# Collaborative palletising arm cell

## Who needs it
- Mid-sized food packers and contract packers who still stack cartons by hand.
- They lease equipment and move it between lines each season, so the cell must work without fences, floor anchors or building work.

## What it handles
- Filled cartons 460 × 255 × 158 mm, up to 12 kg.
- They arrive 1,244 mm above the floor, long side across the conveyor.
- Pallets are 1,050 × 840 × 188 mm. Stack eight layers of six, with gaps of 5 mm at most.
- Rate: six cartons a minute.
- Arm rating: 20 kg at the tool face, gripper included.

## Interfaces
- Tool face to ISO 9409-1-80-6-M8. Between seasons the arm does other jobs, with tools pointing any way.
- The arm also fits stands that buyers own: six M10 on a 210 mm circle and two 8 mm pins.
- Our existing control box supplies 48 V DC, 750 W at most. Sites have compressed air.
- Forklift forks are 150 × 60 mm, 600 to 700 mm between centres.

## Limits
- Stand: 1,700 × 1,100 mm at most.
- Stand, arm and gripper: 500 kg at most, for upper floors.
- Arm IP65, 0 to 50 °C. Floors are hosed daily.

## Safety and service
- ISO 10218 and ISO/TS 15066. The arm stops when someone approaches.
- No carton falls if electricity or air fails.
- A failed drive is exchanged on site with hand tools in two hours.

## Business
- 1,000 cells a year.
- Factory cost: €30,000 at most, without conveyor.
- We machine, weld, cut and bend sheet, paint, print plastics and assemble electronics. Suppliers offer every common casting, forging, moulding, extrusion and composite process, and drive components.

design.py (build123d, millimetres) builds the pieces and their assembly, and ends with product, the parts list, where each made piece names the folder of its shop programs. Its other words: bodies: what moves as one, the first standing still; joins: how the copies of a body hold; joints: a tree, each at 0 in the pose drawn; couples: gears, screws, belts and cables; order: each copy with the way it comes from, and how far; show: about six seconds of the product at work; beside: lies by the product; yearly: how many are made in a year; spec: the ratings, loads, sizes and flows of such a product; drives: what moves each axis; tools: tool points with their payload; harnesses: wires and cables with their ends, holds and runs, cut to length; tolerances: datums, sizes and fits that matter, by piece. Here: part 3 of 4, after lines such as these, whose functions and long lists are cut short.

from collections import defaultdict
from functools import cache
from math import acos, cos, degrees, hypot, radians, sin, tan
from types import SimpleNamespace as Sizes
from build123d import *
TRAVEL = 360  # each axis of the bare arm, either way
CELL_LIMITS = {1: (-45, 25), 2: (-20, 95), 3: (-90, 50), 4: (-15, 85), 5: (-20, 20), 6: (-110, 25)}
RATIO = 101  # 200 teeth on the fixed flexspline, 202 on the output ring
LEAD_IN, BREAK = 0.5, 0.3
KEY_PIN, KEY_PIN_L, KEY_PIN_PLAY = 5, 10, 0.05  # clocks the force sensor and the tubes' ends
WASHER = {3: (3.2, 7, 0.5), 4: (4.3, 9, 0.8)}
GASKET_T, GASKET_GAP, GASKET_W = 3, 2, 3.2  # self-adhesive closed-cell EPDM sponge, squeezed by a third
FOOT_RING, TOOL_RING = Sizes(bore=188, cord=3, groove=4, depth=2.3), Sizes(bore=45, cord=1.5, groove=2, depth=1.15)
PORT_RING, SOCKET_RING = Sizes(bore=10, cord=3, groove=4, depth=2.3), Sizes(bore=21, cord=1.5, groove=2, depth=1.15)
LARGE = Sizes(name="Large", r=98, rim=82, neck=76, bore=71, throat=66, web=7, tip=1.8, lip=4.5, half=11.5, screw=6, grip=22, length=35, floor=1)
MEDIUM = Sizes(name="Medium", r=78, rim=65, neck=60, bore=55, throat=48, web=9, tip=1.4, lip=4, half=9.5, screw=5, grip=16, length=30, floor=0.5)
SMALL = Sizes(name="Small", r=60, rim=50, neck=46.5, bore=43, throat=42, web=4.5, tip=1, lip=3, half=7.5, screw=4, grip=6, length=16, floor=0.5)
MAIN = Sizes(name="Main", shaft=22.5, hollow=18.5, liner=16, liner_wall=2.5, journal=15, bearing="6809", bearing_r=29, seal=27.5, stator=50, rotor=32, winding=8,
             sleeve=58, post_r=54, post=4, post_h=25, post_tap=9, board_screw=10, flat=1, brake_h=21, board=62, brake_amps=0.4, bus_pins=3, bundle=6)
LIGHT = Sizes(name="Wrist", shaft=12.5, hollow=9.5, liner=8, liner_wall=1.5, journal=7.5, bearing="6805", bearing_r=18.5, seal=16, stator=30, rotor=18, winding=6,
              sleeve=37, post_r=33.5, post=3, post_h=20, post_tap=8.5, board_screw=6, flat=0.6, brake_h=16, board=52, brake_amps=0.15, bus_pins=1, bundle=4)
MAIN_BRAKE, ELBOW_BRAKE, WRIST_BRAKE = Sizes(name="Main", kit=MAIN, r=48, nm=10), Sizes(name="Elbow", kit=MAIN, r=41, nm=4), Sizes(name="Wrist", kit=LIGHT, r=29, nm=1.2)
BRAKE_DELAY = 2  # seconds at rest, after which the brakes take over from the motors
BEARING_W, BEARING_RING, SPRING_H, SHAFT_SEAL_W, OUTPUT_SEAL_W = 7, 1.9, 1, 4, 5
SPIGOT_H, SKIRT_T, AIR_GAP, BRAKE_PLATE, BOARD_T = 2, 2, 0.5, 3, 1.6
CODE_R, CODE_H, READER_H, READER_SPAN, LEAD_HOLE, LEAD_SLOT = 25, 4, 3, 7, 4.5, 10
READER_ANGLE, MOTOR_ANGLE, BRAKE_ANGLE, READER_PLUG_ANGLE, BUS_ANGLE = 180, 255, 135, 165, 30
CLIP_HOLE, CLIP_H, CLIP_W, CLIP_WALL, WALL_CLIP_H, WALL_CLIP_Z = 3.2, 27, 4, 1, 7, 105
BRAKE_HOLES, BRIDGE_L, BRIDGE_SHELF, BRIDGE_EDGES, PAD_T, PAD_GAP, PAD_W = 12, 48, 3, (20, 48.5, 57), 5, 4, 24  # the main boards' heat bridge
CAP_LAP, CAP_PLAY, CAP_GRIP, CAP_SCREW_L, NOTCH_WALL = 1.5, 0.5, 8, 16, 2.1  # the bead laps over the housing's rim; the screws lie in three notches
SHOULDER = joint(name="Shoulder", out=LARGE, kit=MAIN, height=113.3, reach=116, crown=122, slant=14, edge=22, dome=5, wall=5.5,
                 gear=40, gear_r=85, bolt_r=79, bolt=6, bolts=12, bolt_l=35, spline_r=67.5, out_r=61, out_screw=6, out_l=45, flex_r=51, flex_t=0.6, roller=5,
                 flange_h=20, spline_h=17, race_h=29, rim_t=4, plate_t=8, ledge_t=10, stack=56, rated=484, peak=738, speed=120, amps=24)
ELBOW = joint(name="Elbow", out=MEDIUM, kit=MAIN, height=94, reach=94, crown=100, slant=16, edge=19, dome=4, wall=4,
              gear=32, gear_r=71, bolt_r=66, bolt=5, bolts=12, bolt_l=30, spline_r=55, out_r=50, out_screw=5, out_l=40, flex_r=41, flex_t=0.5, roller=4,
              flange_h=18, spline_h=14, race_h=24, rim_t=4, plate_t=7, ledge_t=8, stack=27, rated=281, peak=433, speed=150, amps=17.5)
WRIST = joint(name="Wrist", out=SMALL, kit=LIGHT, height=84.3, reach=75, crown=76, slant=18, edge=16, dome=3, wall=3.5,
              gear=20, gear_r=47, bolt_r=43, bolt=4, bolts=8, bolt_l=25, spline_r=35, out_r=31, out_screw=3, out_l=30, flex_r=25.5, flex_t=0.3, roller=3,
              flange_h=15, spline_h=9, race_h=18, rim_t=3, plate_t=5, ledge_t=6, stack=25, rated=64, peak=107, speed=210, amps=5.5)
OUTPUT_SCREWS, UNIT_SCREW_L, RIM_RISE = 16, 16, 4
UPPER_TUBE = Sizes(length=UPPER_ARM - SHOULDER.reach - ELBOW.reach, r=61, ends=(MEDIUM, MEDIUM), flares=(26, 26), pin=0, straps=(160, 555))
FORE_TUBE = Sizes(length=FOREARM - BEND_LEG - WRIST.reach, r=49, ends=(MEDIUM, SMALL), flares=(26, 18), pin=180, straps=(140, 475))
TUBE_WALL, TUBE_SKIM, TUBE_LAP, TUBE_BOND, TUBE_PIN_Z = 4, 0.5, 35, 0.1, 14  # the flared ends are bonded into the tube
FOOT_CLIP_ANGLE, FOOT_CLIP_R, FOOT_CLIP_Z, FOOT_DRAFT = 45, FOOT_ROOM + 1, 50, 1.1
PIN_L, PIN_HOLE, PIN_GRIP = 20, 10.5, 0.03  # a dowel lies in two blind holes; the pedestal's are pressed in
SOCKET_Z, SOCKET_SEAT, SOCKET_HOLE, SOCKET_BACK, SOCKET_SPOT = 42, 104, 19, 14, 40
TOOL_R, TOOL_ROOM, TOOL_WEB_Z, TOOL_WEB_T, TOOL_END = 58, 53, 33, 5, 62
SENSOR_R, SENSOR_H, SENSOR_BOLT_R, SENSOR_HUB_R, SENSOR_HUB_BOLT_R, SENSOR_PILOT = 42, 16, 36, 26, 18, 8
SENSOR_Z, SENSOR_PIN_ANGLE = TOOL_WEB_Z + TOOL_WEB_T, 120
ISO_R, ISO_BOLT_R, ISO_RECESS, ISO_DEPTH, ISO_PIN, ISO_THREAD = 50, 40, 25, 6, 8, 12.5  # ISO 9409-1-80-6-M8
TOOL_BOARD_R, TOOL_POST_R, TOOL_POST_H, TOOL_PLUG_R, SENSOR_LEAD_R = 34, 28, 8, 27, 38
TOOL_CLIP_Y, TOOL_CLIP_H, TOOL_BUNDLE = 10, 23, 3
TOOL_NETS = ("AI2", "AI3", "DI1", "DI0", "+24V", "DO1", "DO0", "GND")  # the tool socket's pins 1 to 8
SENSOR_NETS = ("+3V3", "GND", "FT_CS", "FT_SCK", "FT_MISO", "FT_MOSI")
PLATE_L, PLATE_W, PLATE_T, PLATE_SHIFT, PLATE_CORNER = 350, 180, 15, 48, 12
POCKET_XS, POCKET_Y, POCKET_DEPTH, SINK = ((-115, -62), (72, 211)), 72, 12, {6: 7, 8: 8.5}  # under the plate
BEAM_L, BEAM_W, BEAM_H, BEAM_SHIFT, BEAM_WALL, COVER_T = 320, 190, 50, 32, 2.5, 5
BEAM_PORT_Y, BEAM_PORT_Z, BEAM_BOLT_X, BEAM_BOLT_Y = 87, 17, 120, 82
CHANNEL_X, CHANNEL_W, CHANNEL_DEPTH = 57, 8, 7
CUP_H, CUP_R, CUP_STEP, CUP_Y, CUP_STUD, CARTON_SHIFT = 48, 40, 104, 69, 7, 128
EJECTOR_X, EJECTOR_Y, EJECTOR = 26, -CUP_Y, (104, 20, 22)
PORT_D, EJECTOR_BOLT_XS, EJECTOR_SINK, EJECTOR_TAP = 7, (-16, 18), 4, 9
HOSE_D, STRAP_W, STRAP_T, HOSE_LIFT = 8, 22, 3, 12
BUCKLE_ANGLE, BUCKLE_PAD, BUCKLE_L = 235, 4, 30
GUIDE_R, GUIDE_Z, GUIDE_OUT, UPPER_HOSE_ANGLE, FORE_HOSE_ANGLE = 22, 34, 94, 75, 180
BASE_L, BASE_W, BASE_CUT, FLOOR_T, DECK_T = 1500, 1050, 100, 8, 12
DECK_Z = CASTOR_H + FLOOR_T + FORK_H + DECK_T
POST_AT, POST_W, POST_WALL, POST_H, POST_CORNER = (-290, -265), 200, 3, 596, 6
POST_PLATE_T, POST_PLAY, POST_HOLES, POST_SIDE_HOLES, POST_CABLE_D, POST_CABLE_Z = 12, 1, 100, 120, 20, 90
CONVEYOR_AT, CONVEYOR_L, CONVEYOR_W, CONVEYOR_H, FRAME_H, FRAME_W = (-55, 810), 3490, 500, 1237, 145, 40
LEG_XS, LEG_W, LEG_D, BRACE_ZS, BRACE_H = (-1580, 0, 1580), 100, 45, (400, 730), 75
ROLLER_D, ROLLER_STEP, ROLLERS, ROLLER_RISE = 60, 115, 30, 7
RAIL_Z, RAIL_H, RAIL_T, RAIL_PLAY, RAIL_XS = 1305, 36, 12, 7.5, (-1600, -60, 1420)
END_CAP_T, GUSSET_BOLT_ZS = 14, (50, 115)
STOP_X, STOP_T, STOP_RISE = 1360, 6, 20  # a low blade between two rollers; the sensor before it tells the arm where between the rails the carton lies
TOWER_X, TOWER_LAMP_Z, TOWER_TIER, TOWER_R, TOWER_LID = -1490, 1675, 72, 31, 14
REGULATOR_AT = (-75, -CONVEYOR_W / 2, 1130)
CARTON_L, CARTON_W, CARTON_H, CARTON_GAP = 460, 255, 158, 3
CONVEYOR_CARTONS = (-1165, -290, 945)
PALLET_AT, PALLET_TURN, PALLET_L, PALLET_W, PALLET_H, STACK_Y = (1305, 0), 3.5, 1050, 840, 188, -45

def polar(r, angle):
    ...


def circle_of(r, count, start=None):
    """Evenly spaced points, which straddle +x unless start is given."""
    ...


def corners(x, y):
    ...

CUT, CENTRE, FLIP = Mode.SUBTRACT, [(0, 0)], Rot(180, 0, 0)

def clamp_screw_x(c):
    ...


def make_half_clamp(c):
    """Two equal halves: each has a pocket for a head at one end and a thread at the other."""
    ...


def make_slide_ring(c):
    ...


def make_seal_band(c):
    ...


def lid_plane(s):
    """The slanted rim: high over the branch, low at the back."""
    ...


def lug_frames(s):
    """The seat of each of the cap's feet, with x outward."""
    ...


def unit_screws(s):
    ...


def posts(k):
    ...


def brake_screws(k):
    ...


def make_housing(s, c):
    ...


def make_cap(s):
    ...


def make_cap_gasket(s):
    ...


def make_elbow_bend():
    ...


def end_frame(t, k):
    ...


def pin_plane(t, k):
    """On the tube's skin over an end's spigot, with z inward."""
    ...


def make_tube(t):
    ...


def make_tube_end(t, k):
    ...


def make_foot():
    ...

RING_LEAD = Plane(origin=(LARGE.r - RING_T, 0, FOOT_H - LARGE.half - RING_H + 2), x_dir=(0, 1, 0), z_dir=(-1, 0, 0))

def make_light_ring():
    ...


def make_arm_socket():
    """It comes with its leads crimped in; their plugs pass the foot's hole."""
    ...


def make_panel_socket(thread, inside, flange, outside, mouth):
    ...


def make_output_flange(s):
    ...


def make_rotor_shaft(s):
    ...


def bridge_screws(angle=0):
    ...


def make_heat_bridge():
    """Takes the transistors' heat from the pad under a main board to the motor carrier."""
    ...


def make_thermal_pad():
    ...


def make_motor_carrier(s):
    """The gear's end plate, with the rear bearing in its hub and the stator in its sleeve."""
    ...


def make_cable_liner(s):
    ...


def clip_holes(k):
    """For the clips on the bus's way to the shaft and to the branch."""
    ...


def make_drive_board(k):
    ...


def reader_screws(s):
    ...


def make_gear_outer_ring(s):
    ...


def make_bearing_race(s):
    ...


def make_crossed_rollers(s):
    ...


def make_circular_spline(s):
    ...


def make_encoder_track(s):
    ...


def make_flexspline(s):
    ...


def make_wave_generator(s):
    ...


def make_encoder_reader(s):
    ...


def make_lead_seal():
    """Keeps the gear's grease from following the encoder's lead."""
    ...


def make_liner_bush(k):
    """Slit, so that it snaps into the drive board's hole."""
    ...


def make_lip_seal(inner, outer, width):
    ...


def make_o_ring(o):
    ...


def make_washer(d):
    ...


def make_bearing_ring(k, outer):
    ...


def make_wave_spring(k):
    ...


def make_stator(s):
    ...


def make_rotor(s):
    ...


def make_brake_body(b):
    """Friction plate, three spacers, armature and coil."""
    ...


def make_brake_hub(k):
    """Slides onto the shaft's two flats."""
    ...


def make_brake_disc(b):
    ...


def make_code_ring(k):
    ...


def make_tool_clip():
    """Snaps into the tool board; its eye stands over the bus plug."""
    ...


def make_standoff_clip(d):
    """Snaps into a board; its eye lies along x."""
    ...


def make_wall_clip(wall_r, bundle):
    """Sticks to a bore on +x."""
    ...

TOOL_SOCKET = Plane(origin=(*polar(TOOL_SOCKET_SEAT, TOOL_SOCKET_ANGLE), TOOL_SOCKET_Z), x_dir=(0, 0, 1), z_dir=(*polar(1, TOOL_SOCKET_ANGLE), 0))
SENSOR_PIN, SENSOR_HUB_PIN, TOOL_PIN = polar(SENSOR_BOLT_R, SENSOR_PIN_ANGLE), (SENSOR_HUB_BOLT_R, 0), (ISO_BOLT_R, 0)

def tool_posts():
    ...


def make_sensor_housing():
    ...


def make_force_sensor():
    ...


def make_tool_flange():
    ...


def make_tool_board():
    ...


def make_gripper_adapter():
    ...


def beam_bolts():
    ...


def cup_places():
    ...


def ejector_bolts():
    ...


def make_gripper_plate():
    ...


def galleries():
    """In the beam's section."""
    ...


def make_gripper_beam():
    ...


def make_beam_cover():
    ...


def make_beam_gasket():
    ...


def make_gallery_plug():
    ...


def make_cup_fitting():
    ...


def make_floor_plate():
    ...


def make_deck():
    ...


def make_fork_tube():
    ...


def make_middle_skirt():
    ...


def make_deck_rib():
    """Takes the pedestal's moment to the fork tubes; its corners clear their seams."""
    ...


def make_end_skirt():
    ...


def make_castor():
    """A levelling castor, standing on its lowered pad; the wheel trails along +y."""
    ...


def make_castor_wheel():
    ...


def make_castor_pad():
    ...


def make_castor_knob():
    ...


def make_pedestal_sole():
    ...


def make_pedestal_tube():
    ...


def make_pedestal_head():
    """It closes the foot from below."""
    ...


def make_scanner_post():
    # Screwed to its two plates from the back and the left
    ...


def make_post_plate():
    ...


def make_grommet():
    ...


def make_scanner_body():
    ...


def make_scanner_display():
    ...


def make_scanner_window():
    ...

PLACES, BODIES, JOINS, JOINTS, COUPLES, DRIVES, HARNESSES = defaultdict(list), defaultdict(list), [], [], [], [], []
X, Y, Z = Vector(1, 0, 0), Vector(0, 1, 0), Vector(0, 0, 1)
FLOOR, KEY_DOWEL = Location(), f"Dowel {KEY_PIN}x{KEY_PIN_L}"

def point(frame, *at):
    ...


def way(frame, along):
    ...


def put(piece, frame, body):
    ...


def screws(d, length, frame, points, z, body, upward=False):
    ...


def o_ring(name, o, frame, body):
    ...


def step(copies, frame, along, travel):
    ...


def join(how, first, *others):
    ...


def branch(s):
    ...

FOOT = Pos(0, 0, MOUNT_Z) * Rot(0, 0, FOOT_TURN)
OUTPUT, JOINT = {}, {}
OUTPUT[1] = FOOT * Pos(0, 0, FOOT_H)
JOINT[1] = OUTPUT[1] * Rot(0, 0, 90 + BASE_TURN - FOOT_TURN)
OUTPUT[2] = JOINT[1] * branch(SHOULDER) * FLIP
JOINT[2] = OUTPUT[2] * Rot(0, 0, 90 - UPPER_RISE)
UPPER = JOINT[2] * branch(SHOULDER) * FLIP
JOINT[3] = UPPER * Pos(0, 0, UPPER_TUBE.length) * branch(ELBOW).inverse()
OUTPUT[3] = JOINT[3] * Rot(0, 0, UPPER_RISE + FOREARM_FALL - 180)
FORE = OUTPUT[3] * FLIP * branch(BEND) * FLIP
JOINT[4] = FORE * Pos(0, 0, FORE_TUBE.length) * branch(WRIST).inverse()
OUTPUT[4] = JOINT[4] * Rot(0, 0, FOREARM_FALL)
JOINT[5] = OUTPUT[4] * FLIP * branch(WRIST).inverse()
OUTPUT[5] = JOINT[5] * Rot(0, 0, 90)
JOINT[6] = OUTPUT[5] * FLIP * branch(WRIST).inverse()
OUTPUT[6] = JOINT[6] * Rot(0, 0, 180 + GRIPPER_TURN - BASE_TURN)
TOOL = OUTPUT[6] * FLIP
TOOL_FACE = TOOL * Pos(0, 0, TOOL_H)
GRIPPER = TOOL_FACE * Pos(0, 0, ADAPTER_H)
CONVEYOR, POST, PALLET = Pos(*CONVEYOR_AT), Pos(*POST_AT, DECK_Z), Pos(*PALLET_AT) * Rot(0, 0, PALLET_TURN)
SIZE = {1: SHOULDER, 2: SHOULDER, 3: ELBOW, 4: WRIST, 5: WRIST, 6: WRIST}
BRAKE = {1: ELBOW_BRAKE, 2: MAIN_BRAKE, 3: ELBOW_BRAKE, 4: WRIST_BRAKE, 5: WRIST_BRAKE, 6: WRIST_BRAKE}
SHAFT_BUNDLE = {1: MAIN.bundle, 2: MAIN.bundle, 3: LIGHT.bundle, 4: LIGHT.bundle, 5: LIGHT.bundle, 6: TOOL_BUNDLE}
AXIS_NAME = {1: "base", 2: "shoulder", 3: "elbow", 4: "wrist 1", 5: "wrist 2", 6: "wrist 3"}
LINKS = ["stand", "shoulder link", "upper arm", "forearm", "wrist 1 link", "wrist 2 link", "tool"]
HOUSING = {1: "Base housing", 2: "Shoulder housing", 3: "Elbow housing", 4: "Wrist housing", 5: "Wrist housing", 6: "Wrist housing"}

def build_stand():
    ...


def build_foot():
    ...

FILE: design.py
def build_joint(n):
    """The drive is built as a unit, slid into its housing from the output end, and screwed from the lid's side."""
    s, k, at, out = SIZE[n], SIZE[n].kit, JOINT[n], OUTPUT[n]
    # The first two housings ride on their own output; the others drive the link after them
    fixed, driven = (LINKS[n], LINKS[n - 1]) if n < 3 else (LINKS[n - 1], LINKS[n])
    name, spun, far = AXIS_NAME[n], f"{AXIS_NAME[n]} rotor", s.board_z + 15

    def sized(piece, body, z=0):
        return put(f"{s.name} {piece}", (out if body == driven else at) * Pos(0, 0, z), body)

    def shared(piece, body, z, xy=(0, 0)):
        return put(f"{k.name} {piece}", at * Pos(*xy, z), body)

    outer, flexspline, cam, spline = sized("gear outer ring", fixed), sized("flexspline", fixed), sized("wave generator", spun), sized("circular spline", driven)
    gear = [outer, flexspline, cam, spline, sized("crossed rollers", driven), sized("bearing race", driven), sized("output encoder track", driven)]
    shaft, reader, output_seal = sized("rotor shaft", spun), sized("output encoder reader", fixed), sized("output seal", fixed, s.seal_z)
    front = [shared("bearing inner ring", spun, s.front_z), shared("bearing outer ring", driven, s.front_z)]
    rear = [shared("bearing inner ring", spun, s.rear_z), shared("bearing outer ring", fixed, s.rear_z)]
    flange, carrier, liner = sized("output flange", driven), sized("motor carrier", fixed), sized("cable liner", driven, s.liner_z)
    spring, shaft_seal = shared("wave spring", fixed, s.rear_z + BEARING_W), put(f"{k.name} shaft seal", at * Pos(0, 0, s.ledge_z) * FLIP, fixed)
    stator, rotor = sized("stator", fixed, s.stack_z), sized("rotor", spun, s.stack_z)
    brake, hub, disc = (put(f"{BRAKE[n].name} brake {part}", at * Pos(0, 0, s.brake_z), body) for part, body in (("body", fixed), ("hub", spun), ("disc", spun)))
    code, lead_seal = shared("motor encoder ring", spun, s.brake_z + k.brake_h), put("Encoder lead seal", at * Pos(*polar(s.bolt_r, READER_ANGLE), s.ledge_z), fixed)
    housing, board, slide = put(HOUSING[n], at, fixed), shared("drive board", fixed, s.board_z), put(f"{s.out.name} slide ring", at * Pos(0, 0, s.out.half), fixed)
    join("press", shaft, cam, front[0], rear[0])  # all before the output flange goes on, while a sleeve can back the cam's hub or the shaft's end
    join("glue", shaft, rotor, hub, code)
    join("press", outer, output_seal)
    join("press", carrier, shaft_seal, lead_seal)
    join("glue", carrier, stator, rear[1])  # the wave spring preloads the bearings while the retaining compound cures
    join("glue", flange, liner, front[1])
    # Each drive turns a whole turn either way, here counted from the drawn pose; in the cell, the safety limits stop it long before links meet or the hose is taut
    axis = {"type": "hinge", "at": point(at, 0, 0, s.race_z), "axis": way(at, Z)}
    JOINTS.extend([{"name": name, "on": LINKS[n - 1], "moves": LINKS[n], "range": [-TRAVEL, TRAVEL], **axis}, {"name": spun, "on": fixed, "moves": spun, **axis}])
    COUPLES.append({"follows": spun, "drive": name, "ratio": -RATIO if n < 3 else RATIO, "between": [cam, flexspline if n < 3 else spline], "unit": True})
    DRIVES.append({"joint": name, "by": [stator, rotor], "rated": s.rated, "peak": s.peak, "speed": s.speed, "brake": True, "safety_limits": CELL_LIMITS[n], "brake_after_seconds": BRAKE_DELAY})
    drive = [
        {"put": gear}, step(shaft, at, Z, s.gear_z), step(rear, at, Z, far), step(reader, at, -Z, 25), step(screws(2, 8, at, reader_screws(s), s.reader_z - READER_H, fixed, True), at, -Z, 30),
        step(output_seal, at, -Z, 15), step(front, at, -Z, 15), step(flange, at, -Z, 20),
        step(screws(s.out_screw, s.out_l, out, circle_of(s.out_r, OUTPUT_SCREWS), s.out.lip, driven, True), at, -Z, s.out_l + 10),
        step(spring, at, Z, far),
        {"group": f"{name} motor", "steps": [{"put": [carrier]}, step(shaft_seal, at, Z, far), step(stator, at, Z, far)]}, step(f"@{name} motor", at, Z, far),
        step(screws(3, UNIT_SCREW_L, at, unit_screws(s), s.ledge_z, fixed), at, Z, far), step(lead_seal, at, Z, far), step(rotor, at, Z, far), step([brake, hub, disc], at, Z, 40),
        step(screws(k.post, 10, at, brake_screws(k), s.brake_z + BRAKE_PLATE, fixed), at, Z, 40),
        step([put(f"Spacer M{k.post}x{k.post_h}", at * Pos(*xy, s.brake_z + BRAKE_PLATE), fixed) for xy in posts(k)], at, Z, 40), step(code, at, Z, 15), step(liner, at, Z, far)]
    board_screws, bush = screws(k.post, k.board_screw, at, posts(k), s.board_z + BOARD_T, fixed), shared("liner bush", fixed, s.board_z)
    eyes = [at * Pos(*xy, s.board_z + BOARD_T) * Rot(0, 0, turn) for xy, turn in zip(clip_holes(k), (BUS_ANGLE, 45))]
    clips = [put(f"Standoff clip {d}", eye, fixed) for eye, d in zip(eyes, (SHAFT_BUNDLE[n], k.bundle))]
    join("snap", board, bush, *clips)
    cooling = []
    if k is MAIN:
        under, top = at * Rot(0, 0, MOTOR_ANGLE) * Pos(0, 0, s.brake_z + BRAKE_PLATE), k.post_h - PAD_GAP
        bridge, pad = put("Heat bridge", under, fixed), put("Thermal pad", under * Pos(0, 0, top - PAD_T + PAD_GAP), fixed)
        join("glue", bridge, pad)
        cooling = [step(bridge, at, Z, 60), step(screws(3, 25, under, bridge_screws(), top - BRIDGE_SHELF, fixed), at, Z, 60), step(pad, at, Z, 60)]
    whole = [{"put": [housing]}, {"group": f"{name} drive", "steps": drive}, step(f"@{name} drive", at, -Z, far),
             step(screws(s.bolt, s.bolt_l, at, circle_of(s.bolt_r, s.bolts), s.seat_z, fixed), at, Z, far), *cooling,
             {"group": f"{name} board", "steps": [{"put": [board]}, step(bush, at, Z, 10)]}, step(f"@{name} board", at, Z, 60),
             step(board_screws, at, Z, 60), step(clips, at, Z, 30), step(slide, at, -Z, 25)]
    cap, sponge, seats = put(f"{s.name} cap", at, fixed), put(f"{s.name} cap gasket", at * lid_plane(s).location, fixed), [at * lug * Pos(0, 0, CAP_GRIP) for lug in lug_frames(s)]
    join("glue", housing, sponge)
    lid = [step(sponge, at, Z, 70), step(cap, at, Z, 70), step([put(f"Sealing washer M{k.post}", seat, fixed) for seat in seats], at, Z, 70),
           step([screw for seat in seats for screw in screws(k.post, CAP_SCREW_L, seat, CENTRE, WASHER[k.post][2], fixed)], at, Z, 85)]
    return Sizes(steps=[{"group": f"{name} joint", "steps": whole}], group=f"@{name} joint", lid=lid, board=board, stator=stator, brake=brake, reader=reader, lead_seal=lead_seal,
                 housing=housing, flange=flange, board_screw=board_screws[0], motor=f"@{name} motor", clips=clips, eyes=eyes)


def build_clamp(c, at, body, *flanges):
    turns = [at, at * Rot(0, 0, 180)]
    halves = [put(f"{c.name} half clamp", turn, body) for turn in turns]
    for half in halves:
        join("clamp", half, *flanges)
    return [*(step(half, turn, Y, c.r + 10) for half, turn in zip(halves, turns)),
            *(step(screws(c.screw, c.length, turn * Rot(-90, 0, 0), [(clamp_screw_x(c), 0)], c.grip, body), turn, Y, 70) for turn in turns),
            {"put": [put(f"{c.name} seal band", at, body)], "in_place": "opened"}]  # the band is endless: it waits stretched over one side, and is slid onto the clamp


def build_tube(name, t, at, body, end_names):
    tube, eyes = put(f"{name} tube", at, body), [at * Pos(0, 0, z) for z in (WALL_CLIP_Z, t.length - WALL_CLIP_Z)]
    clips, ends, steps = [put(f"{name} wall clip", eye, body) for eye in eyes], [], [{"put": [tube]}]
    for k, end_name in enumerate(end_names):
        frame = at * end_frame(t, k)
        hole = frame * pin_plane(t, k).location
        ends.append(put(end_name, frame, body))
        pin = put(KEY_DOWEL, hole * Pos(0, 0, 0.1), body)
        join("press", ends[k], pin)
        steps += [step(clips[k], frame, -Z, 80), step(ends[k], frame, -Z, TUBE_LAP + 5), step(pin, hole, -Z, 15)]
    join("glue", tube, *clips, *ends)  # the ends with toughened epoxy; their pins go in while it is wet
    return Sizes(steps=[{"group": f"{name} tube", "steps": steps}, step(f"@{name} tube", at, Z, 20)], ends=ends, clips=clips, eyes=[eye * Pos(t.r - TUBE_WALL - WALL_CLIP_H, 0) for eye in eyes])


def build_tool_end():
    tool, flange_z = LINKS[6], SENSOR_Z + SENSOR_H
    housing, seal = put("Sensor housing", TOOL, tool), put("Tool seal", TOOL * Pos(0, 0, TOOL_END) * FLIP, tool)
    sensor, board, clip = put("Force sensor", TOOL * Pos(0, 0, SENSOR_Z), tool), put("Tool board", TOOL_BOARD, tool), put("Tool clip", TOOL_BOARD * Pos(0, TOOL_CLIP_Y, BOARD_T), tool)
    pins = [put(KEY_DOWEL, TOOL * Pos(*xy, z - KEY_PIN_L / 2), tool) for xy, z in ((SENSOR_PIN, SENSOR_Z), (SENSOR_HUB_PIN, flange_z))]
    flange = put("Tool flange", TOOL * Pos(0, 0, flange_z), tool)
    join("press", housing, seal, pins[0])
    join("press", flange, pins[1])
    join("snap", board, clip)
    return [{"put": [housing]}, step(pins[0], TOOL, Z, 35), step(sensor, TOOL, Z, 35),
            step(screws(5, 12, TOOL, circle_of(SENSOR_BOLT_R, 6), TOOL_WEB_Z, tool, True), TOOL, -Z, 50), step(seal, TOOL, Z, 10),
            step(o_ring("Tool", TOOL_RING, TOOL * Pos(0, 0, flange_z), tool), TOOL, Z, 15),
            {"group": "tool flange", "steps": [{"put": [flange]}, step(pins[1], TOOL, -Z, 10)]}, step("@tool flange", TOOL, Z, 15),
            step(screws(5, 12, TOOL, circle_of(SENSOR_HUB_BOLT_R, 6), flange_z + 5, tool), TOOL, Z, 30),
            step([put(f"Spacer M3x{TOOL_POST_H}", TOOL * Pos(*xy, TOOL_WEB_Z) * FLIP, tool) for xy in tool_posts()], TOOL, -Z, 45),
            step(board, TOOL, -Z, 30), step(screws(3, 6, TOOL_BOARD, tool_posts(), BOARD_T, tool), TOOL, -Z, 35), step(clip, TOOL, -Z, 30),
            step(put("Tool socket", TOOL * TOOL_SOCKET.location, tool), TOOL * TOOL_SOCKET.location, Z, 15)]


def build_gripper():
    tool, beam_at, socket = LINKS[6], GRIPPER * Pos(0, 0, PLATE_T), TOOL * TOOL_SOCKET.location
    adapter, under, port = put("Gripper adapter", TOOL_FACE, tool), beam_at * Pos(0, 0, BEAM_H), GRIPPER * Pos(CHANNEL_X, EJECTOR_Y)
    pins = [put(f"Dowel {ISO_PIN}x{PIN_L}", face * Pos(*TOOL_PIN, -PIN_L / 2), tool) for face in (TOOL_FACE, GRIPPER)]
    join("press", adapter, *pins)
    plate, sponge = put("Gripper plate", GRIPPER, tool), put("Beam gasket", beam_at * Pos(CHANNEL_X, 0, -GASKET_GAP), tool)
    join("glue", plate, sponge)
    steps = [{"group": "adapter", "steps": [{"put": [adapter]}, step(pins[0], TOOL, -Z, 15), step(pins[1], TOOL, Z, 15)]}, step("@adapter", TOOL, Z, 20),
             step(plate, TOOL, Z, 15), step(screws(8, 40, GRIPPER, circle_of(ISO_BOLT_R, 6), PLATE_T - SINK[8], tool), TOOL, Z, 55),
             step(sponge, TOOL, Z, 10), step(put("Gripper beam", beam_at, tool), TOOL, Z, 10),
             step(screws(6, 16, GRIPPER, beam_bolts(), SINK[6], tool, True), TOOL, -Z, 25)]
    for turn in (0, 180):
        end = beam_at * Pos(BEAM_SHIFT, 0, BEAM_H / 2) * Rot(0, 0, turn) * Plane.YZ.offset(BEAM_L / 2).location
        steps += [step([put("Gallery plug", end * Pos(*place, -LEAD_IN), tool) for place in galleries()], end, Z, 40), step(put("Beam cover", end, tool), end, Z, 30),
                  step(screws(5, 12, end, corners(BEAM_PORT_Y, BEAM_PORT_Z), COVER_T, tool), end, Z, 40)]
    fittings, cups = ([put(piece, under * Pos(*xy), tool) for xy in cup_places()] for piece in ("Cup fitting", "Suction cup"))
    plug = put("Tool plug", socket, tool)
    return steps + [*(step(list(pair), TOOL, Z, 15) for pair in zip(fittings, cups)), step(o_ring("Port", PORT_RING, port * FLIP, tool), TOOL, -Z, 10),
                    step(put("Ejector", GRIPPER * Pos(EJECTOR_X, EJECTOR_Y), tool), TOOL, -Z, 25),
                    step(screws(4, 25, GRIPPER, ejector_bolts(), EJECTOR_SINK - EJECTOR[2], tool, True), TOOL, -Z, 30), step(plug, socket, Z, 10)]


def build_dress():
    """Straps and ball eye for the air hose."""
    straps = []
    for name, t, at, body in (("Upper arm", UPPER_TUBE, UPPER_HOSE, LINKS[2]), ("Forearm", FORE_TUBE, FORE_HOSE, LINKS[3])):
        for z in t.straps:
            strap, buckle = put(f"{name} hose strap", at * Pos(0, 0, z), body), put("Strap buckle", at * Rot(0, 0, BUCKLE_ANGLE) * Pos(t.r + BUCKLE_PAD, 0, z), body)
            join("tie", strap, f"{name} tube-1")  # wrapped round and closed by hook and loop
            straps += [{"put": [strap], "in_place": "wound"}, step(buckle, at * Rot(0, 0, BUCKLE_ANGLE), X, 10)]
    guide = put("Hose guide", UPPER_HOSE, LINKS[2])
    join("glue", guide, "Upper arm tube-1")
    return [*straps, step(guide, UPPER_HOSE, X, 30)]


def stack_places():
    """Layers of four cartons end-on and two lengthwise, which swap sides; the sixth is being laid.
    The two far places of each of the two lowest layers lie beyond the arm's reach: their cartons are set down up to about 130 short, and the next carton,
    still on the cups, pushes them home with 60 N."""
    across, deep = CARTON_W + CARTON_GAP, CARTON_L + CARTON_W + CARTON_GAP
    layers = []
    for layer in range(6):
        side, z = (1 if layer % 2 else -1), PALLET_H + layer * CARTON_H
        lengthwise = [Pos(end * (CARTON_L + CARTON_GAP) / 2, -side * (deep - CARTON_W) / 2, z) * Rot(0, 0, 90) for end in (-1, 1)]
        end_on = [Pos((k - 1.5) * across, side * (deep - CARTON_L) / 2, z) for k in range(4 if layer < 5 else 2)]
        layers.append([PALLET * Pos(0, STACK_Y) * place for place in lengthwise + end_on])
    return layers


def build_surroundings():
    stand, tower = LINKS[0], CONVEYOR * Pos(TOWER_X, CONVEYOR_W / 2 + 25)
    rail_y, side_y = (CARTON_L + RAIL_T) / 2 + RAIL_PLAY, (CONVEYOR_W - FRAME_W) / 2
    conveyor = [put("Conveyor frame", CONVEYOR, stand), *(put("Conveyor legs", CONVEYOR * Pos(x, 0), stand) for x in LEG_XS),
                *(put("Conveyor roller", CONVEYOR * Pos(roller_x(k), 0, CONVEYOR_H + ROLLER_RISE - ROLLER_D / 2), stand) for k in range(ROLLERS)),
                *(put("Conveyor rail", CONVEYOR * Pos(0, y, RAIL_Z) * Rot(180 * (y < 0), 0, 0), stand) for y in (-rail_y, rail_y)),
                *(put("Rail bracket", CONVEYOR * Pos(x, y, CONVEYOR_H), stand) for x in RAIL_XS for y in (-rail_y, rail_y)),
                *(put("Conveyor end cap", CONVEYOR * Pos(x, y, CONVEYOR_H - FRAME_H / 2), stand) for x, y in corners((CONVEYOR_L + END_CAP_T) / 2, side_y)),
                *(put("Conveyor bolt", CONVEYOR * Pos(x, side * (CONVEYOR_W / 2 + 4), CONVEYOR_H - FRAME_H - z) * Rot(-90 * side, 0, 0), stand) for x in LEG_XS for side in (-1, 1) for z in GUSSET_BOLT_ZS),
                put("Carton stop", CONVEYOR * Pos(STOP_X, 0, CONVEYOR_H + ROLLER_RISE + STOP_RISE), stand), put("Carton sensor", CONVEYOR * Pos(STOP_X - 20, CONVEYOR_W / 2 + 3, CONVEYOR_H), stand),
                *(put("Conveyor slot cover", CONVEYOR * Rot(0, 0, turn), stand) for turn in (0, 180)),
                put("Tower light pole", tower, stand), put("Tower light lid", tower * Pos(0, 0, TOWER_LAMP_Z + 3 * TOWER_TIER), stand), put("Air regulator", CONVEYOR * Pos(*REGULATOR_AT), stand),
                *(put(f"{colour} lamp", tower * Pos(0, 0, TOWER_LAMP_Z + k * TOWER_TIER), stand) for k, colour in enumerate(("Green", "Amber", "Red")))]
    steps = [step(conveyor, FLOOR, Y, 300), step(put("Pallet", PALLET, stand), FLOOR, -Y, 300)]
    under = [("Pallet-1", None)]
    for layer in stack_places():
        cartons = [(put("Carton", place, stand), (PALLET.inverse() * place * Rectangle(CARTON_W, CARTON_L)).bounding_box()) for place in layer]
        for carton, a in cartons:
            join("rests", carton, *(low for low, b in under if not b or min(a.max.X - b.min.X, b.max.X - a.min.X, a.max.Y - b.min.Y, b.max.Y - a.min.Y) > 10))
        steps.append(step([carton for carton, _ in cartons], FLOOR, Z, 200))
        under = cartons
    for x in CONVEYOR_CARTONS:
        carton = put("Carton", CONVEYOR * Pos(x, 0, CONVEYOR_H + ROLLER_RISE), stand)
        join("rests", carton, *(f"Conveyor roller-{k + 1}" for k in range(ROLLERS) if abs(roller_x(k) - x) < CARTON_W / 2 - 3))
        steps.append(step(carton, FLOOR, Z, 100))
    return steps + [step(put("Carton", GRIPPER * Pos(CARTON_SHIFT, 0, PLATE_T + BEAM_H + CUP_H), LINKS[6]), TOOL, Z, 20)]


def roller_x(k):
    return (k - (ROLLERS - 1) / 2) * ROLLER_STEP


FOOT_CLIP = FOOT * Rot(0, 0, FOOT_CLIP_ANGLE) * Pos(FOOT_CLIP_R, 0, FOOT_CLIP_Z) * Rot(0, -FOOT_DRAFT, 0) * Pos(-FOOT_CLIP_R, 0)
TOOL_BOARD = TOOL * Pos(0, 0, TOOL_WEB_Z - TOOL_POST_H) * FLIP
UPPER_HOSE, FORE_HOSE = UPPER * Rot(0, 0, UPPER_HOSE_ANGLE), FORE * Rot(0, 0, FORE_HOSE_ANGLE)
ORDER = build_stand() + build_foot()
UNIT = {n: build_joint(n) for n in SIZE}
UPPER_UNIT = build_tube("Upper arm", UPPER_TUBE, UPPER, LINKS[2], ("Upper arm end", "Upper arm end"))
FORE_UNIT = build_tube("Forearm", FORE_TUBE, FORE, LINKS[3], ("Forearm elbow end", "Forearm wrist end"))
BEND_COPY = put("Elbow bend", OUTPUT[3] * FLIP, LINKS[3])

ORDER += [
    *UNIT[1].steps, step(UNIT[1].group, JOINT[1], Z, 20), *build_clamp(LARGE, OUTPUT[1], LINKS[0], "Foot-1", UNIT[1].flange),
    *UNIT[2].steps, step(UNIT[2].group, JOINT[2], Z, 20), *build_clamp(LARGE, OUTPUT[2], LINKS[1], UNIT[1].housing, UNIT[2].flange),
    *UPPER_UNIT.steps, *build_clamp(MEDIUM, UPPER, LINKS[2], UNIT[2].housing, UPPER_UNIT.ends[0]),
    *UNIT[3].steps, step(UNIT[3].group, UPPER, Z, 20), *build_clamp(MEDIUM, JOINT[3] * branch(ELBOW), LINKS[2], UPPER_UNIT.ends[1], UNIT[3].housing),
    step(BEND_COPY, OUTPUT[3], -Z, 20), *build_clamp(MEDIUM, OUTPUT[3], LINKS[3], UNIT[3].flange, BEND_COPY),
    *FORE_UNIT.steps, *build_clamp(MEDIUM, FORE, LINKS[3], BEND_COPY, FORE_UNIT.ends[0]),
    *UNIT[4].steps, step(UNIT[4].group, FORE, Z, 20), *build_clamp(SMALL, JOINT[4] * branch(WRIST), LINKS[3], FORE_UNIT.ends[1], UNIT[4].housing),
    *UNIT[5].steps, step(UNIT[5].group, OUTPUT[4], -Z, 20), *build_clamp(SMALL, OUTPUT[4], LINKS[4], UNIT[4].flange, UNIT[5].housing),
    *UNIT[6].steps, step(UNIT[6].group, OUTPUT[5], -Z, 20), *build_clamp(SMALL, OUTPUT[5], LINKS[5], UNIT[5].flange, UNIT[6].housing),
    {"group": "tool end", "steps": build_tool_end()}, step("@tool end", TOOL, Z, 20), *build_clamp(SMALL, OUTPUT[6], LINKS[6], UNIT[6].flange, "Sensor housing-1"),
    *(closing for unit in UNIT.values() for closing in unit.lid), *build_gripper(), *build_dress(), *build_surroundings()]


# ================================================================ Wiring: apart from the hose
# The control box stands apart and is left out. It holds the supply, its fuse, the braking resistor and the two-channel stop circuit.
# The scanner's two outputs call a safeguard stop: the motors ramp down and hold, watched by both encoders, and the tool keeps its power.
# Holding the payload takes up to 34 A at the shoulder, more than its lasting 24 A. So at any standstill longer than BRAKE_DELAY each board closes its brake
# (1010 N m at the shoulder, 404 at the elbow, 121 at the wrists) and turns its bridge off; it builds the torque up again before it opens the brake.
# The stop button ramps down too, then cuts the 48 V, so that the brakes close on an arm at rest. Only a power failure brakes at speed.
# Neither stop shuts off the air, and the ejector sucks without current, so the carton stays on the cups.
#   48 V, 15.6 A (750 W) behind a slow 16 A fuse, 30 A for a second: arm socket, then from board to board with the RS-485 pair;
#     three AWG18 a pole to the elbow, and beyond it one (5.2 A, 12 A for a second), behind the slow 6.3 A fuse on the elbow's board.
#     The controller plans each move within these currents, so an axis has its full torque or its full speed; the socket's shell earths the foot
#   12 V, 0.2 A (gate drivers) and 3.3 V, 0.3 A (controller, encoders): converters on each drive board
#   24 V, 1 A and 3.3 V: converters on the tool board
#   motors: each from the bridge on its own board, J3; 24 A (37 A peak) on axes 1 and 2, 17.5 A (27 A) in the elbow, 5.5 A (9.3 A) in the wrists
#   brakes: a 1 A fuse and a low-side switch at J4, pulsed to half voltage once they are open; output encoders: J5; motor encoders: a chip under the board; light ring: 24 V from the control box
#   force sensor: tool board J2; the ejector's two valves and vacuum switch: tool board J3, tool socket, gripper cable
#   the conveyor and its tower light come wired
LEAD_TOP, POLE_AMPS, THREADED = {"Main": 37, "Wrist": 25}, 5.2, {"fitted_in_place": True}
CONTACT_AMPS = 7  # of a Micro-Fit terminal on AWG18
# The RS-485 pair is rated for torsion; the short runs through the wrists take the finer one
PAIR, FINE_PAIR = {"kind": "2xAWG28 PTFE twisted pair robot cable", "d": 1.6}, {"kind": "2xAWG30 thin-wall PTFE twisted pair robot cable", "d": 1.2}
PLUG_RUNS = {  # free lengths: shaft plug to its clip, branch plug to its clip, motor, brake, output encoder from its seal
    "Shoulder": (23, 25, 115, 58, 146), "Elbow": (23, 25, 113, 60, 114), "Wrist": (23, 22, 85, 65, 101)}


def end(copy, by, frame, at, out, row=None, **more):
    return {"on": copy, "by": by, "at": point(frame, *at), "out": way(frame, out), **({"row": way(frame, row)} if row else {}), **more}


def hold(frame, at, along, **how):
    return {**how, "at": point(frame, *at), "along": way(frame, along.normalized())}


def harness(name, after, ends, runs, holds=None, **content):
    HARNESSES.append({"name": name, "after": after, "ends": ends, "holds": holds or {}, "runs": runs, **content})


def shaft_side(n):
    """From a board's first plug, through its clip, down the hollow shaft."""
    s, at, unit = SIZE[n], JOINT[n], UNIT[n]
    return Sizes(end={"board": unit.board, "ref": "J1", "keyed": "black housing", "amps": CONTACT_AMPS}, clip=hold(unit.eyes[0], (0, 0, CLIP_H), X, by=unit.clips[0]), tail=PLUG_RUNS[s.name][0],
                 on=[point(at, 0, 0, s.board_z), point(at, 0, 0, s.liner_z)], turns=True)


def branch_side(n):
    """From a board's second plug, through its clip, past the board's edge and out through the branch."""
    s, at, unit, edge = SIZE[n], JOINT[n], UNIT[n], SIZE[n].kit.board + SIZE[n].kit.bundle
    return Sizes(end={"board": unit.board, "ref": "J2", "keyed": "white housing", "amps": CONTACT_AMPS}, clip=hold(unit.eyes[1], (0, 0, CLIP_H), X, by=unit.clips[1]), tail=PLUG_RUNS[s.name][1],
                 on=[point(at, edge, 2, s.board_z), point(at, edge + 7, 0, s.height + 12), point(at, s.reach, 0, s.height)], turns=False)


def bus_wires(pins, first, second, pin_1="+48V", gauge=18, amps=POLE_AMPS, pair=PAIR):
    """So many wires a pole and the RS-485 pair, between plugs that have first and second pins a pole. Pin 1 of a main board's J1 lies behind its fuse.
    They are fine-stranded and lie loose, so that they slide on each other as a joint turns. The pair has a lay of 12 right up to its plugs, and no jacket."""
    cores = [[net, str(row * (first + 1)), str(row * (second + 1)), colour, 0.05] for net, row, colour in (("BUS_A", 1, "white"), ("BUS_B", 2, "blue"))]
    return {"wires": [*(["+48V" if k > 1 else pin_1, f"a.{k}", f"b.{k}", f"AWG{gauge} PTFE flex red", amps] for k in range(1, pins + 1)),
                      *(["GND", f"a.{first + 1 + k}", f"b.{second + 1 + k}", f"AWG{gauge} PTFE flex black", amps] for k in range(1, pins + 1))],
            "cables": [{**pair, "from": "a", "to": "b", "cores": cores}]}


def twisted(*via):
    return {"via": list(via), "cover": "twisted"}


def taped(*via):
    return {"via": list(via), "cover": "tape"}


def wire_bus(n, a, b, lengths, tube=None, pin_1="+48V"):
    """From joint n to the next. A tube gets its wires on the bench, and they are plugged in once the next joint is on."""
    last = {"after": UNIT[n + 1].group}
    holds, lead, tail = {"clip a": a.clip | last, "clip b": b.clip | last}, ["a", a.tail, "clip a"], ["clip b", b.tail, "b"]
    runs = [[*lead, lengths[0], *a.on, *b.on[::-1], *tail]]
    if tube:
        holds |= {name: hold(eye, (0, 0, 0), Z, by=clip) for name, eye, clip in zip(("near", "far"), tube.eyes, tube.clips)}
        entry = ["clip a", lengths[0], *a.on, "near"]
        runs = [lead, entry if a.turns else taped(*entry), taped("near", lengths[1], "far", lengths[2], *b.on[::-1], "clip b"), tail]
    first, second = SIZE[n].kit.bus_pins, SIZE[n + 1].kit.bus_pins
    harness(f"Bus to {AXIS_NAME[n + 1]}", tube.ends[1] if tube else last["after"], {"a": a.end | last, "b": b.end | last},
            runs, holds, **bus_wires(second, first, second, pin_1, pair=FINE_PAIR if SIZE[n] is WRIST else PAIR))


def wire_drive(n):
    s, k, at, unit, name = SIZE[n], SIZE[n].kit, JOINT[n], UNIT[n], AXIS_NAME[n].capitalize()
    motor, brake, reader = (at * Rot(0, 0, angle) for angle in (MOTOR_ANGLE, BRAKE_ANGLE, READER_ANGLE))
    past, leads, lengths = k.board + 3, 6 if k is MAIN else 3, PLUG_RUNS[s.name]
    harness(f"{name} motor", unit.motor, {"a": end(unit.stator, "lead", motor, (k.stator - 2.5, 0, s.brake_z - 6.5), X, Y, pitch=1.4), "b": {"board": unit.board, "ref": "J3", "after": unit.board_screw}},
            [["a", lengths[2], point(motor, past + leads - 3, 0, s.board_z), point(motor, k.board - 3, 0, s.board_z + LEAD_TOP[k.name]), "b"]],
            wires=[[f"MOTOR_{'UVW'[i % 3]}", f"a.{i + 1}", f"b.{i + 1}", f"AWG{16 if k is MAIN else 20} silicone {('brown', 'black', 'grey')[i % 3]}", 3 * s.amps / leads] for i in range(leads)])
    harness(f"{name} brake", unit.board_screw, {"a": end(unit.brake, "lead", brake, (BRAKE[n].r, 0, s.brake_z + k.brake_h - 5), X, Y), "b": {"board": unit.board, "ref": "J4"}},
            [twisted("a", lengths[3], point(brake, past, 0, s.board_z), point(brake, k.board - 3, 0, s.board_z + 16), "b")],
            wires=[[net, f"a.{i}", f"b.{i}", f"AWG26 PTFE {colour}", k.brake_amps] for i, net, colour in ((1, "BRAKE_FEED", "red"), (2, "BRAKE", "black"))])
    harness(f"{name} encoder", unit.board_screw, {"a": end(unit.reader, "lead", reader, (s.bolt_r, 0, s.reader_z), Z, Y, pitch=0.8), "b": {"board": unit.board, "ref": "J5", **THREADED}},
            [twisted("a", s.ledge_z - s.reader_z - 1, "seal", lengths[4], point(reader, s.bolt_r, 0, s.seat_z + 5), point(at, *polar(past, READER_PLUG_ANGLE), s.board_z), point(at, *polar(k.board - 3, READER_PLUG_ANGLE), s.board_z + 15), "b")],
            {"seal": hold(reader, (s.bolt_r, 0, s.ledge_z - 1.5), Z, by=unit.lead_seal)},
            wires=[[net, f"a.{i}", f"b.{i}", f"AWG28 PTFE {colour}", 0.1] for i, (net, colour) in enumerate(zip(("+3V3", "GND", "ENC_MA", "ENC_SLO"), SIGNAL_COLOURS), 1)])


def wire_foot():
    b, lead, last, back = shaft_side(1), FOOT * RING_LEAD.location, {"after": UNIT[1].group}, SOCKET_SEAT - SOCKET_BACK
    pins = {str(k): point(FOOT, back, y, SOCKET_Z - 2 + z) for k, (y, z) in enumerate(circle_of(4, 8), 1)}
    harness("Bus to base", "Arm socket-1", {"a": end("Arm socket-1", "lead", FOOT, (back, 0, SOCKET_Z - 2), -X, pins=pins), "b": b.end | last},
            [["a", 105, point(FOOT, 55, 30, SOCKET_Z - 14), "wall", 385, point(FOOT_CLIP, 45, 0, FOOT_CLIP_Z + 30), *b.on[::-1], "clip b", b.tail, "b"]],
            {"wall": hold(FOOT_CLIP, (FOOT_CLIP_R - WALL_CLIP_H, 0, 0), Z, by="Foot wall clip-1"), "clip b": b.clip | last}, **bus_wires(*[MAIN.bus_pins] * 3, "+48V>FUSED"))
    # The light ring's plugs are joined through the foot's open top
    pair, plug = [["RING+", "a.1", "b.1", "AWG26 PTFE red", 0.1], ["RING-", "a.2", "b.2", "AWG26 PTFE black", 0.1]], {"by": "JST SM 2", "at": point(FOOT, 40, -25, 78), "row": way(FOOT, Y), "after": "Light ring-1"}
    harness("Light ring feed", "Arm socket-1", {"a": end("Arm socket-1", "lead", FOOT, (back, 0, SOCKET_Z + 6), -X, Y, pitch=3), "b": plug | {"out": [0, 0, -1], "mates": "Light ring.a"}},
            [twisted("a", 72, "b")], wires=pair)
    harness("Light ring", "Light ring-1", {"a": plug | {"out": [0, 0, 1], "mates": "Light ring feed.b", **THREADED}, "b": end("Light ring-1", "lead", lead, (0, 0, 0), Z, X, pitch=0.9)},
            [twisted("a", 80, point(lead, 0, 0, 34), "b")], wires=pair)


def wire_tool():
    a, socket, board = shaft_side(6), TOOL * TOOL_SOCKET.location, "Tool board-1"
    last = {"after": "@tool end"}
    harness("Bus to tool", board, {"a": a.end | last, "b": {"board": board, "ref": "J1"}}, [["a", a.tail, "clip a", 194, *a.on[:-1], "clip b", 6, "b"]],
            {"clip a": a.clip | last, "clip b": hold(TOOL_BOARD, (0, 0, BOARD_T + TOOL_CLIP_H), Z, by="Tool clip-1", after="Tool clip-1")}, **bus_wires(1, 1, 1, gauge=20, amps=0.8, pair=FINE_PAIR))
    harness("Force sensor", board, {"a": end("Force sensor-1", "lead", TOOL, (SENSOR_LEAD_R, 0, SENSOR_Z), -Z, Y, pitch=0.7), "b": {"board": board, "ref": "J2", **THREADED}},
            [twisted("a", 40, point(TOOL, SENSOR_LEAD_R, 0, 17), "b")],
            wires=[[net, f"a.{i}", f"b.{i}", f"AWG30 PTFE {colour}", 0.05] for i, (net, colour) in enumerate(zip(SENSOR_NETS, SIGNAL_COLOURS), 1)])
    harness("Tool socket", "Tool socket-1", {"a": end("Tool socket-1", "lead", socket, (0, 0, -7), -Z, Y, pitch=0.9), "b": {"board": board, "ref": "J3", **THREADED}},
            [["a", 80, point(TOOL, -22, -16, 11), point(TOOL, -19, 10, 9), "b"]],
            wires=[[net, f"a.{i}", f"b.{i}", f"AWG26 PTFE {colour}", 0.6] for i, (net, colour) in enumerate(zip(TOOL_NETS, M8_COLOURS), 1)])
    ejector = GRIPPER * Pos(EJECTOR_X, EJECTOR_Y, -EJECTOR[2] / 2)
    harness("Gripper cable", "Tool plug-1", {"a": end("Tool socket-1", "M8 8", socket, (22, 0, 16), X, drawn="Tool plug-1"), "b": end("Ejector-1", "mould", ejector, (-EJECTOR[0] / 2, 0, 0), -X)},
            [["a", 70, "b"]], cables=[{"kind": "5x0.14 flex cable", "d": 3.6, "from": "a", "to": "b", "cores": [[TOOL_NETS[i], str(i + 1), str(i - 2), M8_COLOURS[i], 0.2] for i in range(3, 8)]}])


def wire_scanner():
    back = BASE_W / 2 - POST_AT[1]
    harness("Scanner cable", "@scanner", {"a": end("Safety scanner body-1", "M12 4", POST, (0, 0, POST_H), -Z, **THREADED), "b": {"by": "open", "at": point(POST, 0, back + 130, 3 - DECK_Z), "out": [0, -1, 0]}},
            [["a", 535, point(POST, 0, 0, 2 * POST_CABLE_Z), "grommet", 665, point(POST, 0, 300, 4), "edge", 335, point(POST, 0, back + 10, 2), point(POST, 0, back + 65, -120), "b"]],
            {"grommet": hold(POST, (0, POST_W / 2 - 2, POST_CABLE_Z), Y, by="Grommet-1"), "edge": hold(POST, (0, back - 40, 3), Y, by="tape", on="Deck-1")},
            cables=[{"kind": "4x0.34 screened cable", "d": 5.9, "from": "a", "to": "b",
                     "cores": [[net, str(i), str(i), colour, 0.3] for i, (net, colour) in enumerate((("+24V", "brown"), ("OSSD_A", "white"), ("0V", "blue"), ("OSSD_B", "black")), 1)]}])


def lay_hose():
    """From the regulator on the conveyor, through the ball eye and four straps, to the ejector. Its slack serves every pose within CELL_LIMITS."""
    straps = {f"{name} {k}": hold(at, (t.r + HOSE_LIFT, 0, z), Z, by=f"{name} hose strap-{k}")
              for name, t, at in (("Upper arm", UPPER_TUBE, UPPER_HOSE), ("Forearm", FORE_TUBE, FORE_HOSE)) for k, z in enumerate(t.straps, 1)}
    regulator, ejector = CONVEYOR * Pos(*REGULATOR_AT), GRIPPER * Pos(EJECTOR_X, EJECTOR_Y, -EJECTOR[2] / 2)
    harness("Air hose", "Air regulator-1", {"a": end("Air regulator-1", "fitting", regulator, (22, -34, 0), X), "b": end("Ejector-1", "fitting", ejector, (30, -EJECTOR[1] / 2, 0), -Y)},
            [["a", 1150, point(regulator, 200, -70, 90), *(point(JOINT[1], *p) for p in ((190, -125, 120), (150, -60, 220), (170, 5, 240), (220, 28, 245))), "ball", 132, "Upper arm 1",
              408, point(UPPER_HOSE, 112, 0, sum(UPPER_TUBE.straps) / 2), "Upper arm 2",
              660, point(JOINT[3], 100, 50, 190), point(JOINT[3], 50, -10, 215), point(JOINT[3], 35, -85, 195), point(JOINT[3], 20, -115, 90), "Forearm 1", 337, "Forearm 2",
              800, point(JOINT[5], 20, 80, 125), point(JOINT[5], -140, 65, 60), point(JOINT[6], 110, -260, 40), point(JOINT[6], 20, -220, -70), "b"]],
            {"ball": hold(UPPER_HOSE, (GUIDE_OUT, 0, GUIDE_Z), Z, by="Hose guide-1"), **straps}, cables=[{"kind": f"black PU hose {HOSE_D}x5", "finish": "black rubber", "d": HOSE_D, "from": "a", "to": "b"}])


SIGNAL_COLOURS = ("red", "black", "yellow", "green", "white", "blue")
M8_COLOURS = ("white", "brown", "green", "yellow", "grey", "pink", "blue", "red")
for number in SIZE:
    wire_drive(number)
wire_foot()
wire_bus(1, branch_side(1), shaft_side(2), [385], pin_1="+48V>FUSED")
wire_bus(2, branch_side(2), branch_side(3), [275, 450, 235], UPPER_UNIT)
wire_bus(3, shaft_side(3), branch_side(4), [470, 358, 200], FORE_UNIT, "FUSED>+48V")
wire_bus(4, shaft_side(4), branch_side(5), [240])
wire_bus(5, shaft_side(5), branch_side(6), [240])
wire_tool()
wire_scanner()
lay_hose()


def copies(piece, shape):
    return [place * shape for place in PLACES[piece]]


if __name__ == "__main__":
    assembly = Compound(children=[
        *copies("Floor plate", make_floor_plate()),  # Floor plate
        *copies("Deck", make_deck()),  # Deck
        *copies("Fork tube", make_fork_tube()),  # Fork tube
        *copies("Middle skirt", make_middle_skirt()),  # Middle skirt
        *copies("Deck rib", make_deck_rib()),  # Deck rib
        *copies("End skirt", make_end_skirt()),  # End skirt
        *copies("Pedestal sole", make_pedestal_sole()),  # Pedestal sole
        *copies("Pedestal tube", make_pedestal_tube()),  # Pedestal tube
        *copies("Pedestal head", make_pedestal_head()),  # Pedestal head
        *copies("Castor body", make_castor()),  # Castor body
        *copies("Castor wheel", make_castor_wheel()),  # Castor wheel
        *copies("Castor pad", make_castor_pad()),  # Castor pad
        *copies("Castor knob", make_castor_knob()),  # Castor knob
        *copies("Safety scanner body", make_scanner_body()),  # Safety scanner body
        *copies("Safety scanner display", make_scanner_display()),  # Safety scanner display
        *copies("Safety scanner window", make_scanner_window()),  # Safety scanner window
        *copies("Post plate", make_post_plate()),  # Post plate
        *copies("Scanner post", make_scanner_post()),  # Scanner post
        *copies("Grommet", make_grommet()),  # Grommet
        *copies("Foot", make_foot()),  # Foot
        *copies("Light ring", make_light_ring()),  # Light ring
        *copies("Foot wall clip", make_wall_clip(FOOT_CLIP_R, MAIN.bundle)),  # Foot wall clip
        *copies("Foot O-ring", make_o_ring(FOOT_RING)),  # Foot O-ring
        *copies("Arm socket", make_arm_socket()),  # Arm socket
        *copies("Socket O-ring", make_o_ring(SOCKET_RING)),  # Socket O-ring
        *copies("Shoulder gear outer ring", make_gear_outer_ring(SHOULDER)),  # Shoulder gear outer ring
        *copies("Shoulder flexspline", make_flexspline(SHOULDER)),  # Shoulder flexspline
        *copies("Shoulder wave generator", make_wave_generator(SHOULDER)),  # Shoulder wave generator
        *copies("Shoulder circular spline", make_circular_spline(SHOULDER)),  # Shoulder circular spline
        *copies("Shoulder crossed rollers", make_crossed_rollers(SHOULDER)),  # Shoulder crossed rollers
        *copies("Shoulder bearing race", make_bearing_race(SHOULDER)),  # Shoulder bearing race
        *copies("Shoulder output encoder track", make_encoder_track(SHOULDER)),  # Shoulder output encoder track
        *copies("Shoulder rotor shaft", make_rotor_shaft(SHOULDER)),  # Shoulder rotor shaft
        *copies("Shoulder output encoder reader", make_encoder_reader(SHOULDER)),  # Shoulder output encoder reader
        *copies("Shoulder output seal", make_lip_seal(SHOULDER.spline_r, SHOULDER.gear_r - SKIRT_T, OUTPUT_SEAL_W)),  # Shoulder output seal
        *copies("Main bearing inner ring", make_bearing_ring(MAIN, False)),  # Main bearing inner ring
        *copies("Main bearing outer ring", make_bearing_ring(MAIN, True)),  # Main bearing outer ring
        *copies("Shoulder output flange", make_output_flange(SHOULDER)),  # Shoulder output flange
        *copies("Shoulder motor carrier", make_motor_carrier(SHOULDER)),  # Shoulder motor carrier
        *copies("Shoulder cable liner", make_cable_liner(SHOULDER)),  # Shoulder cable liner
        *copies("Main wave spring", make_wave_spring(MAIN)),  # Main wave spring
        *copies("Main shaft seal", make_lip_seal(MAIN.shaft, MAIN.seal, SHAFT_SEAL_W)),  # Main shaft seal
        *copies("Shoulder stator", make_stator(SHOULDER)),  # Shoulder stator
        *copies("Shoulder rotor", make_rotor(SHOULDER)),  # Shoulder rotor
        *copies("Main brake body", make_brake_body(MAIN_BRAKE)),  # Main brake body
        *copies("Main brake hub", make_brake_hub(MAIN)),  # Main brake hub
        *copies("Main brake disc", make_brake_disc(MAIN_BRAKE)),  # Main brake disc
        *copies("Elbow brake body", make_brake_body(ELBOW_BRAKE)),  # Elbow brake body
        *copies("Elbow brake hub", make_brake_hub(MAIN)),  # Elbow brake hub
        *copies("Elbow brake disc", make_brake_disc(ELBOW_BRAKE)),  # Elbow brake disc
        *copies("Encoder lead seal", make_lead_seal()),  # Encoder lead seal
        *copies("Main motor encoder ring", make_code_ring(MAIN)),  # Main motor encoder ring
        *copies("Base housing", make_housing(SHOULDER, LARGE)),  # Base housing
        *copies("Main drive board", make_drive_board(MAIN)),  # Main drive board
        *copies("Main liner bush", make_liner_bush(MAIN)),  # Main liner bush
        *copies("Standoff clip 6", make_standoff_clip(MAIN.bundle)),  # Standoff clip 6
        *copies("Heat bridge", make_heat_bridge()),  # Heat bridge
        *copies("Thermal pad", make_thermal_pad()),  # Thermal pad
        *copies("Shoulder cap", make_cap(SHOULDER)),  # Shoulder cap
        *copies("Shoulder cap gasket", make_cap_gasket(SHOULDER)),  # Shoulder cap gasket
        *copies("Sealing washer M4", make_washer(4)),  # Sealing washer M4
        *copies("Shoulder housing", make_housing(SHOULDER, MEDIUM)),  # Shoulder housing
        *copies("Elbow gear outer ring", make_gear_outer_ring(ELBOW)),  # Elbow gear outer ring
        *copies("Elbow flexspline", make_flexspline(ELBOW)),  # Elbow flexspline
        *copies("Elbow wave generator", make_wave_generator(ELBOW)),  # Elbow wave generator
        *copies("Elbow circular spline", make_circular_spline(ELBOW)),  # Elbow circular spline
        *copies("Elbow crossed rollers", make_crossed_rollers(ELBOW)),  # Elbow crossed rollers
        *copies("Elbow bearing race", make_bearing_race(ELBOW)),  # Elbow bearing race
        *copies("Elbow output encoder track", make_encoder_track(ELBOW)),  # Elbow output encoder track
        *copies("Elbow rotor shaft", make_rotor_shaft(ELBOW)),  # Elbow rotor shaft
        *copies("Elbow output encoder reader", make_encoder_reader(ELBOW)),  # Elbow output encoder reader
        *copies("Elbow output seal", make_lip_seal(ELBOW.spline_r, ELBOW.gear_r - SKIRT_T, OUTPUT_SEAL_W)),  # Elbow output seal
        *copies("Elbow output flange", make_output_flange(ELBOW)),  # Elbow output flange
        *copies("Elbow motor carrier", make_motor_carrier(ELBOW)),  # Elbow motor carrier
        *copies("Elbow cable liner", make_cable_liner(ELBOW)),  # Elbow cable liner
        *copies("Elbow stator", make_stator(ELBOW)),  # Elbow stator
        *copies("Elbow rotor", make_rotor(ELBOW)),  # Elbow rotor
        *copies("Elbow housing", make_housing(ELBOW, MEDIUM)),  # Elbow housing
        *copies("Standoff clip 4", make_standoff_clip(LIGHT.bundle)),  # Standoff clip 4
        *copies("Elbow cap", make_cap(ELBOW)),  # Elbow cap
        *copies("Elbow cap gasket", make_cap_gasket(ELBOW)),  # Elbow cap gasket
        *copies("Wrist gear outer ring", make_gear_outer_ring(WRIST)),  # Wrist gear outer ring
        *copies("Wrist flexspline", make_flexspline(WRIST)),  # Wrist flexspline
        *copies("Wrist wave generator", make_wave_generator(WRIST)),  # Wrist wave generator
        *copies("Wrist circular spline", make_circular_spline(WRIST)),  # Wrist circular spline
        *copies("Wrist crossed rollers", make_crossed_rollers(WRIST)),  # Wrist crossed rollers
        *copies("Wrist bearing race", make_bearing_race(WRIST)),  # Wrist bearing race
        *copies("Wrist output encoder track", make_encoder_track(WRIST)),  # Wrist output encoder track
        *copies("Wrist rotor shaft", make_rotor_shaft(WRIST)),  # Wrist rotor shaft
        *copies("Wrist output encoder reader", make_encoder_reader(WRIST)),  # Wrist output encoder reader
        *copies("Wrist output seal", make_lip_seal(WRIST.spline_r, WRIST.gear_r - SKIRT_T, OUTPUT_SEAL_W)),  # Wrist output seal
        *copies("Wrist bearing inner ring", make_bearing_ring(LIGHT, False)),  # Wrist bearing inner ring
        *copies("Wrist bearing outer ring", make_bearing_ring(LIGHT, True)),  # Wrist bearing outer ring
        *copies("Wrist output flange", make_output_flange(WRIST)),  # Wrist output flange
        *copies("Wrist motor carrier", make_motor_carrier(WRIST)),  # Wrist motor carrier
        *copies("Wrist cable liner", make_cable_liner(WRIST)),  # Wrist cable liner
        *copies("Wrist wave spring", make_wave_spring(LIGHT)),  # Wrist wave spring
        *copies("Wrist shaft seal", make_lip_seal(LIGHT.shaft, LIGHT.seal, SHAFT_SEAL_W)),  # Wrist shaft seal
        *copies("Wrist stator", make_stator(WRIST)),  # Wrist stator
        *copies("Wrist rotor", make_rotor(WRIST)),  # Wrist rotor
        *copies("Wrist brake body", make_brake_body(WRIST_BRAKE)),  # Wrist brake body
        *copies("Wrist brake hub", make_brake_hub(LIGHT)),  # Wrist brake hub
        *copies("Wrist brake disc", make_brake_disc(WRIST_BRAKE)),  # Wrist brake disc
        *copies("Wrist motor encoder ring", make_code_ring(LIGHT)),  # Wrist motor encoder ring
        *copies("Wrist housing", make_housing(WRIST, SMALL)),  # Wrist housing
        *copies("Wrist drive board", make_drive_board(LIGHT)),  # Wrist drive board
        *copies("Wrist liner bush", make_liner_bush(LIGHT)),  # Wrist liner bush
        *copies("Standoff clip 3", make_standoff_clip(TOOL_BUNDLE)),  # Standoff clip 3
        *copies("Wrist cap", make_cap(WRIST)),  # Wrist cap
        *copies("Wrist cap gasket", make_cap_gasket(WRIST)),  # Wrist cap gasket
        *copies("Sealing washer M3", make_washer(3)),  # Sealing washer M3
        *copies("Upper arm tube", make_tube(UPPER_TUBE)),  # Upper arm tube
        *copies("Upper arm end", make_tube_end(UPPER_TUBE, 0)),  # Upper arm end
        *copies("Upper arm wall clip", make_wall_clip(UPPER_TUBE.r - TUBE_WALL, MAIN.bundle)),  # Upper arm wall clip
        *copies("Forearm tube", make_tube(FORE_TUBE)),  # Forearm tube
        *copies("Forearm elbow end", make_tube_end(FORE_TUBE, 0)),  # Forearm elbow end
        *copies("Forearm wrist end", make_tube_end(FORE_TUBE, 1)),  # Forearm wrist end
        *copies("Forearm wall clip", make_wall_clip(FORE_TUBE.r - TUBE_WALL, LIGHT.bundle)),  # Forearm wall clip
        *copies("Elbow bend", make_elbow_bend()),  # Elbow bend
        *copies("Large half clamp", make_half_clamp(LARGE)),  # Large half clamp
        *copies("Large seal band", make_seal_band(LARGE)),  # Large seal band
        *copies("Large slide ring", make_slide_ring(LARGE)),  # Large slide ring
        *copies("Medium half clamp", make_half_clamp(MEDIUM)),  # Medium half clamp
        *copies("Medium seal band", make_seal_band(MEDIUM)),  # Medium seal band
        *copies("Medium slide ring", make_slide_ring(MEDIUM)),  # Medium slide ring
        *copies("Small half clamp", make_half_clamp(SMALL)),  # Small half clamp
        *copies("Small seal band", make_seal_band(SMALL)),  # Small seal band
        *copies("Small slide ring", make_slide_ring(SMALL)),  # Small slide ring
        *copies("Sensor housing", make_sensor_housing()),  # Sensor housing
        *copies("Tool seal", make_lip_seal(ISO_R, TOOL_ROOM + 2, OUTPUT_SEAL_W)),  # Tool seal
        *copies("Force sensor", make_force_sensor()),  # Force sensor
        *copies("Tool O-ring", make_o_ring(TOOL_RING)),  # Tool O-ring
        *copies("Tool flange", make_tool_flange()),  # Tool flange
        *copies("Tool board", make_tool_board()),  # Tool board
        *copies("Tool clip", make_tool_clip()),  # Tool clip
        *copies("Tool socket", make_panel_socket(10, 7, 13, 6, 8)),  # Tool socket
        *copies("Gripper adapter", make_gripper_adapter()),  # Gripper adapter
        *copies("Gripper plate", make_gripper_plate()),  # Gripper plate
        *copies("Gripper beam", make_gripper_beam()),  # Gripper beam
        *copies("Beam cover", make_beam_cover()),  # Beam cover
        *copies("Beam gasket", make_beam_gasket()),  # Beam gasket
        *copies("Gallery plug", make_gallery_plug()),  # Gallery plug
        *copies("Cup fitting", make_cup_fitting()),  # Cup fitting
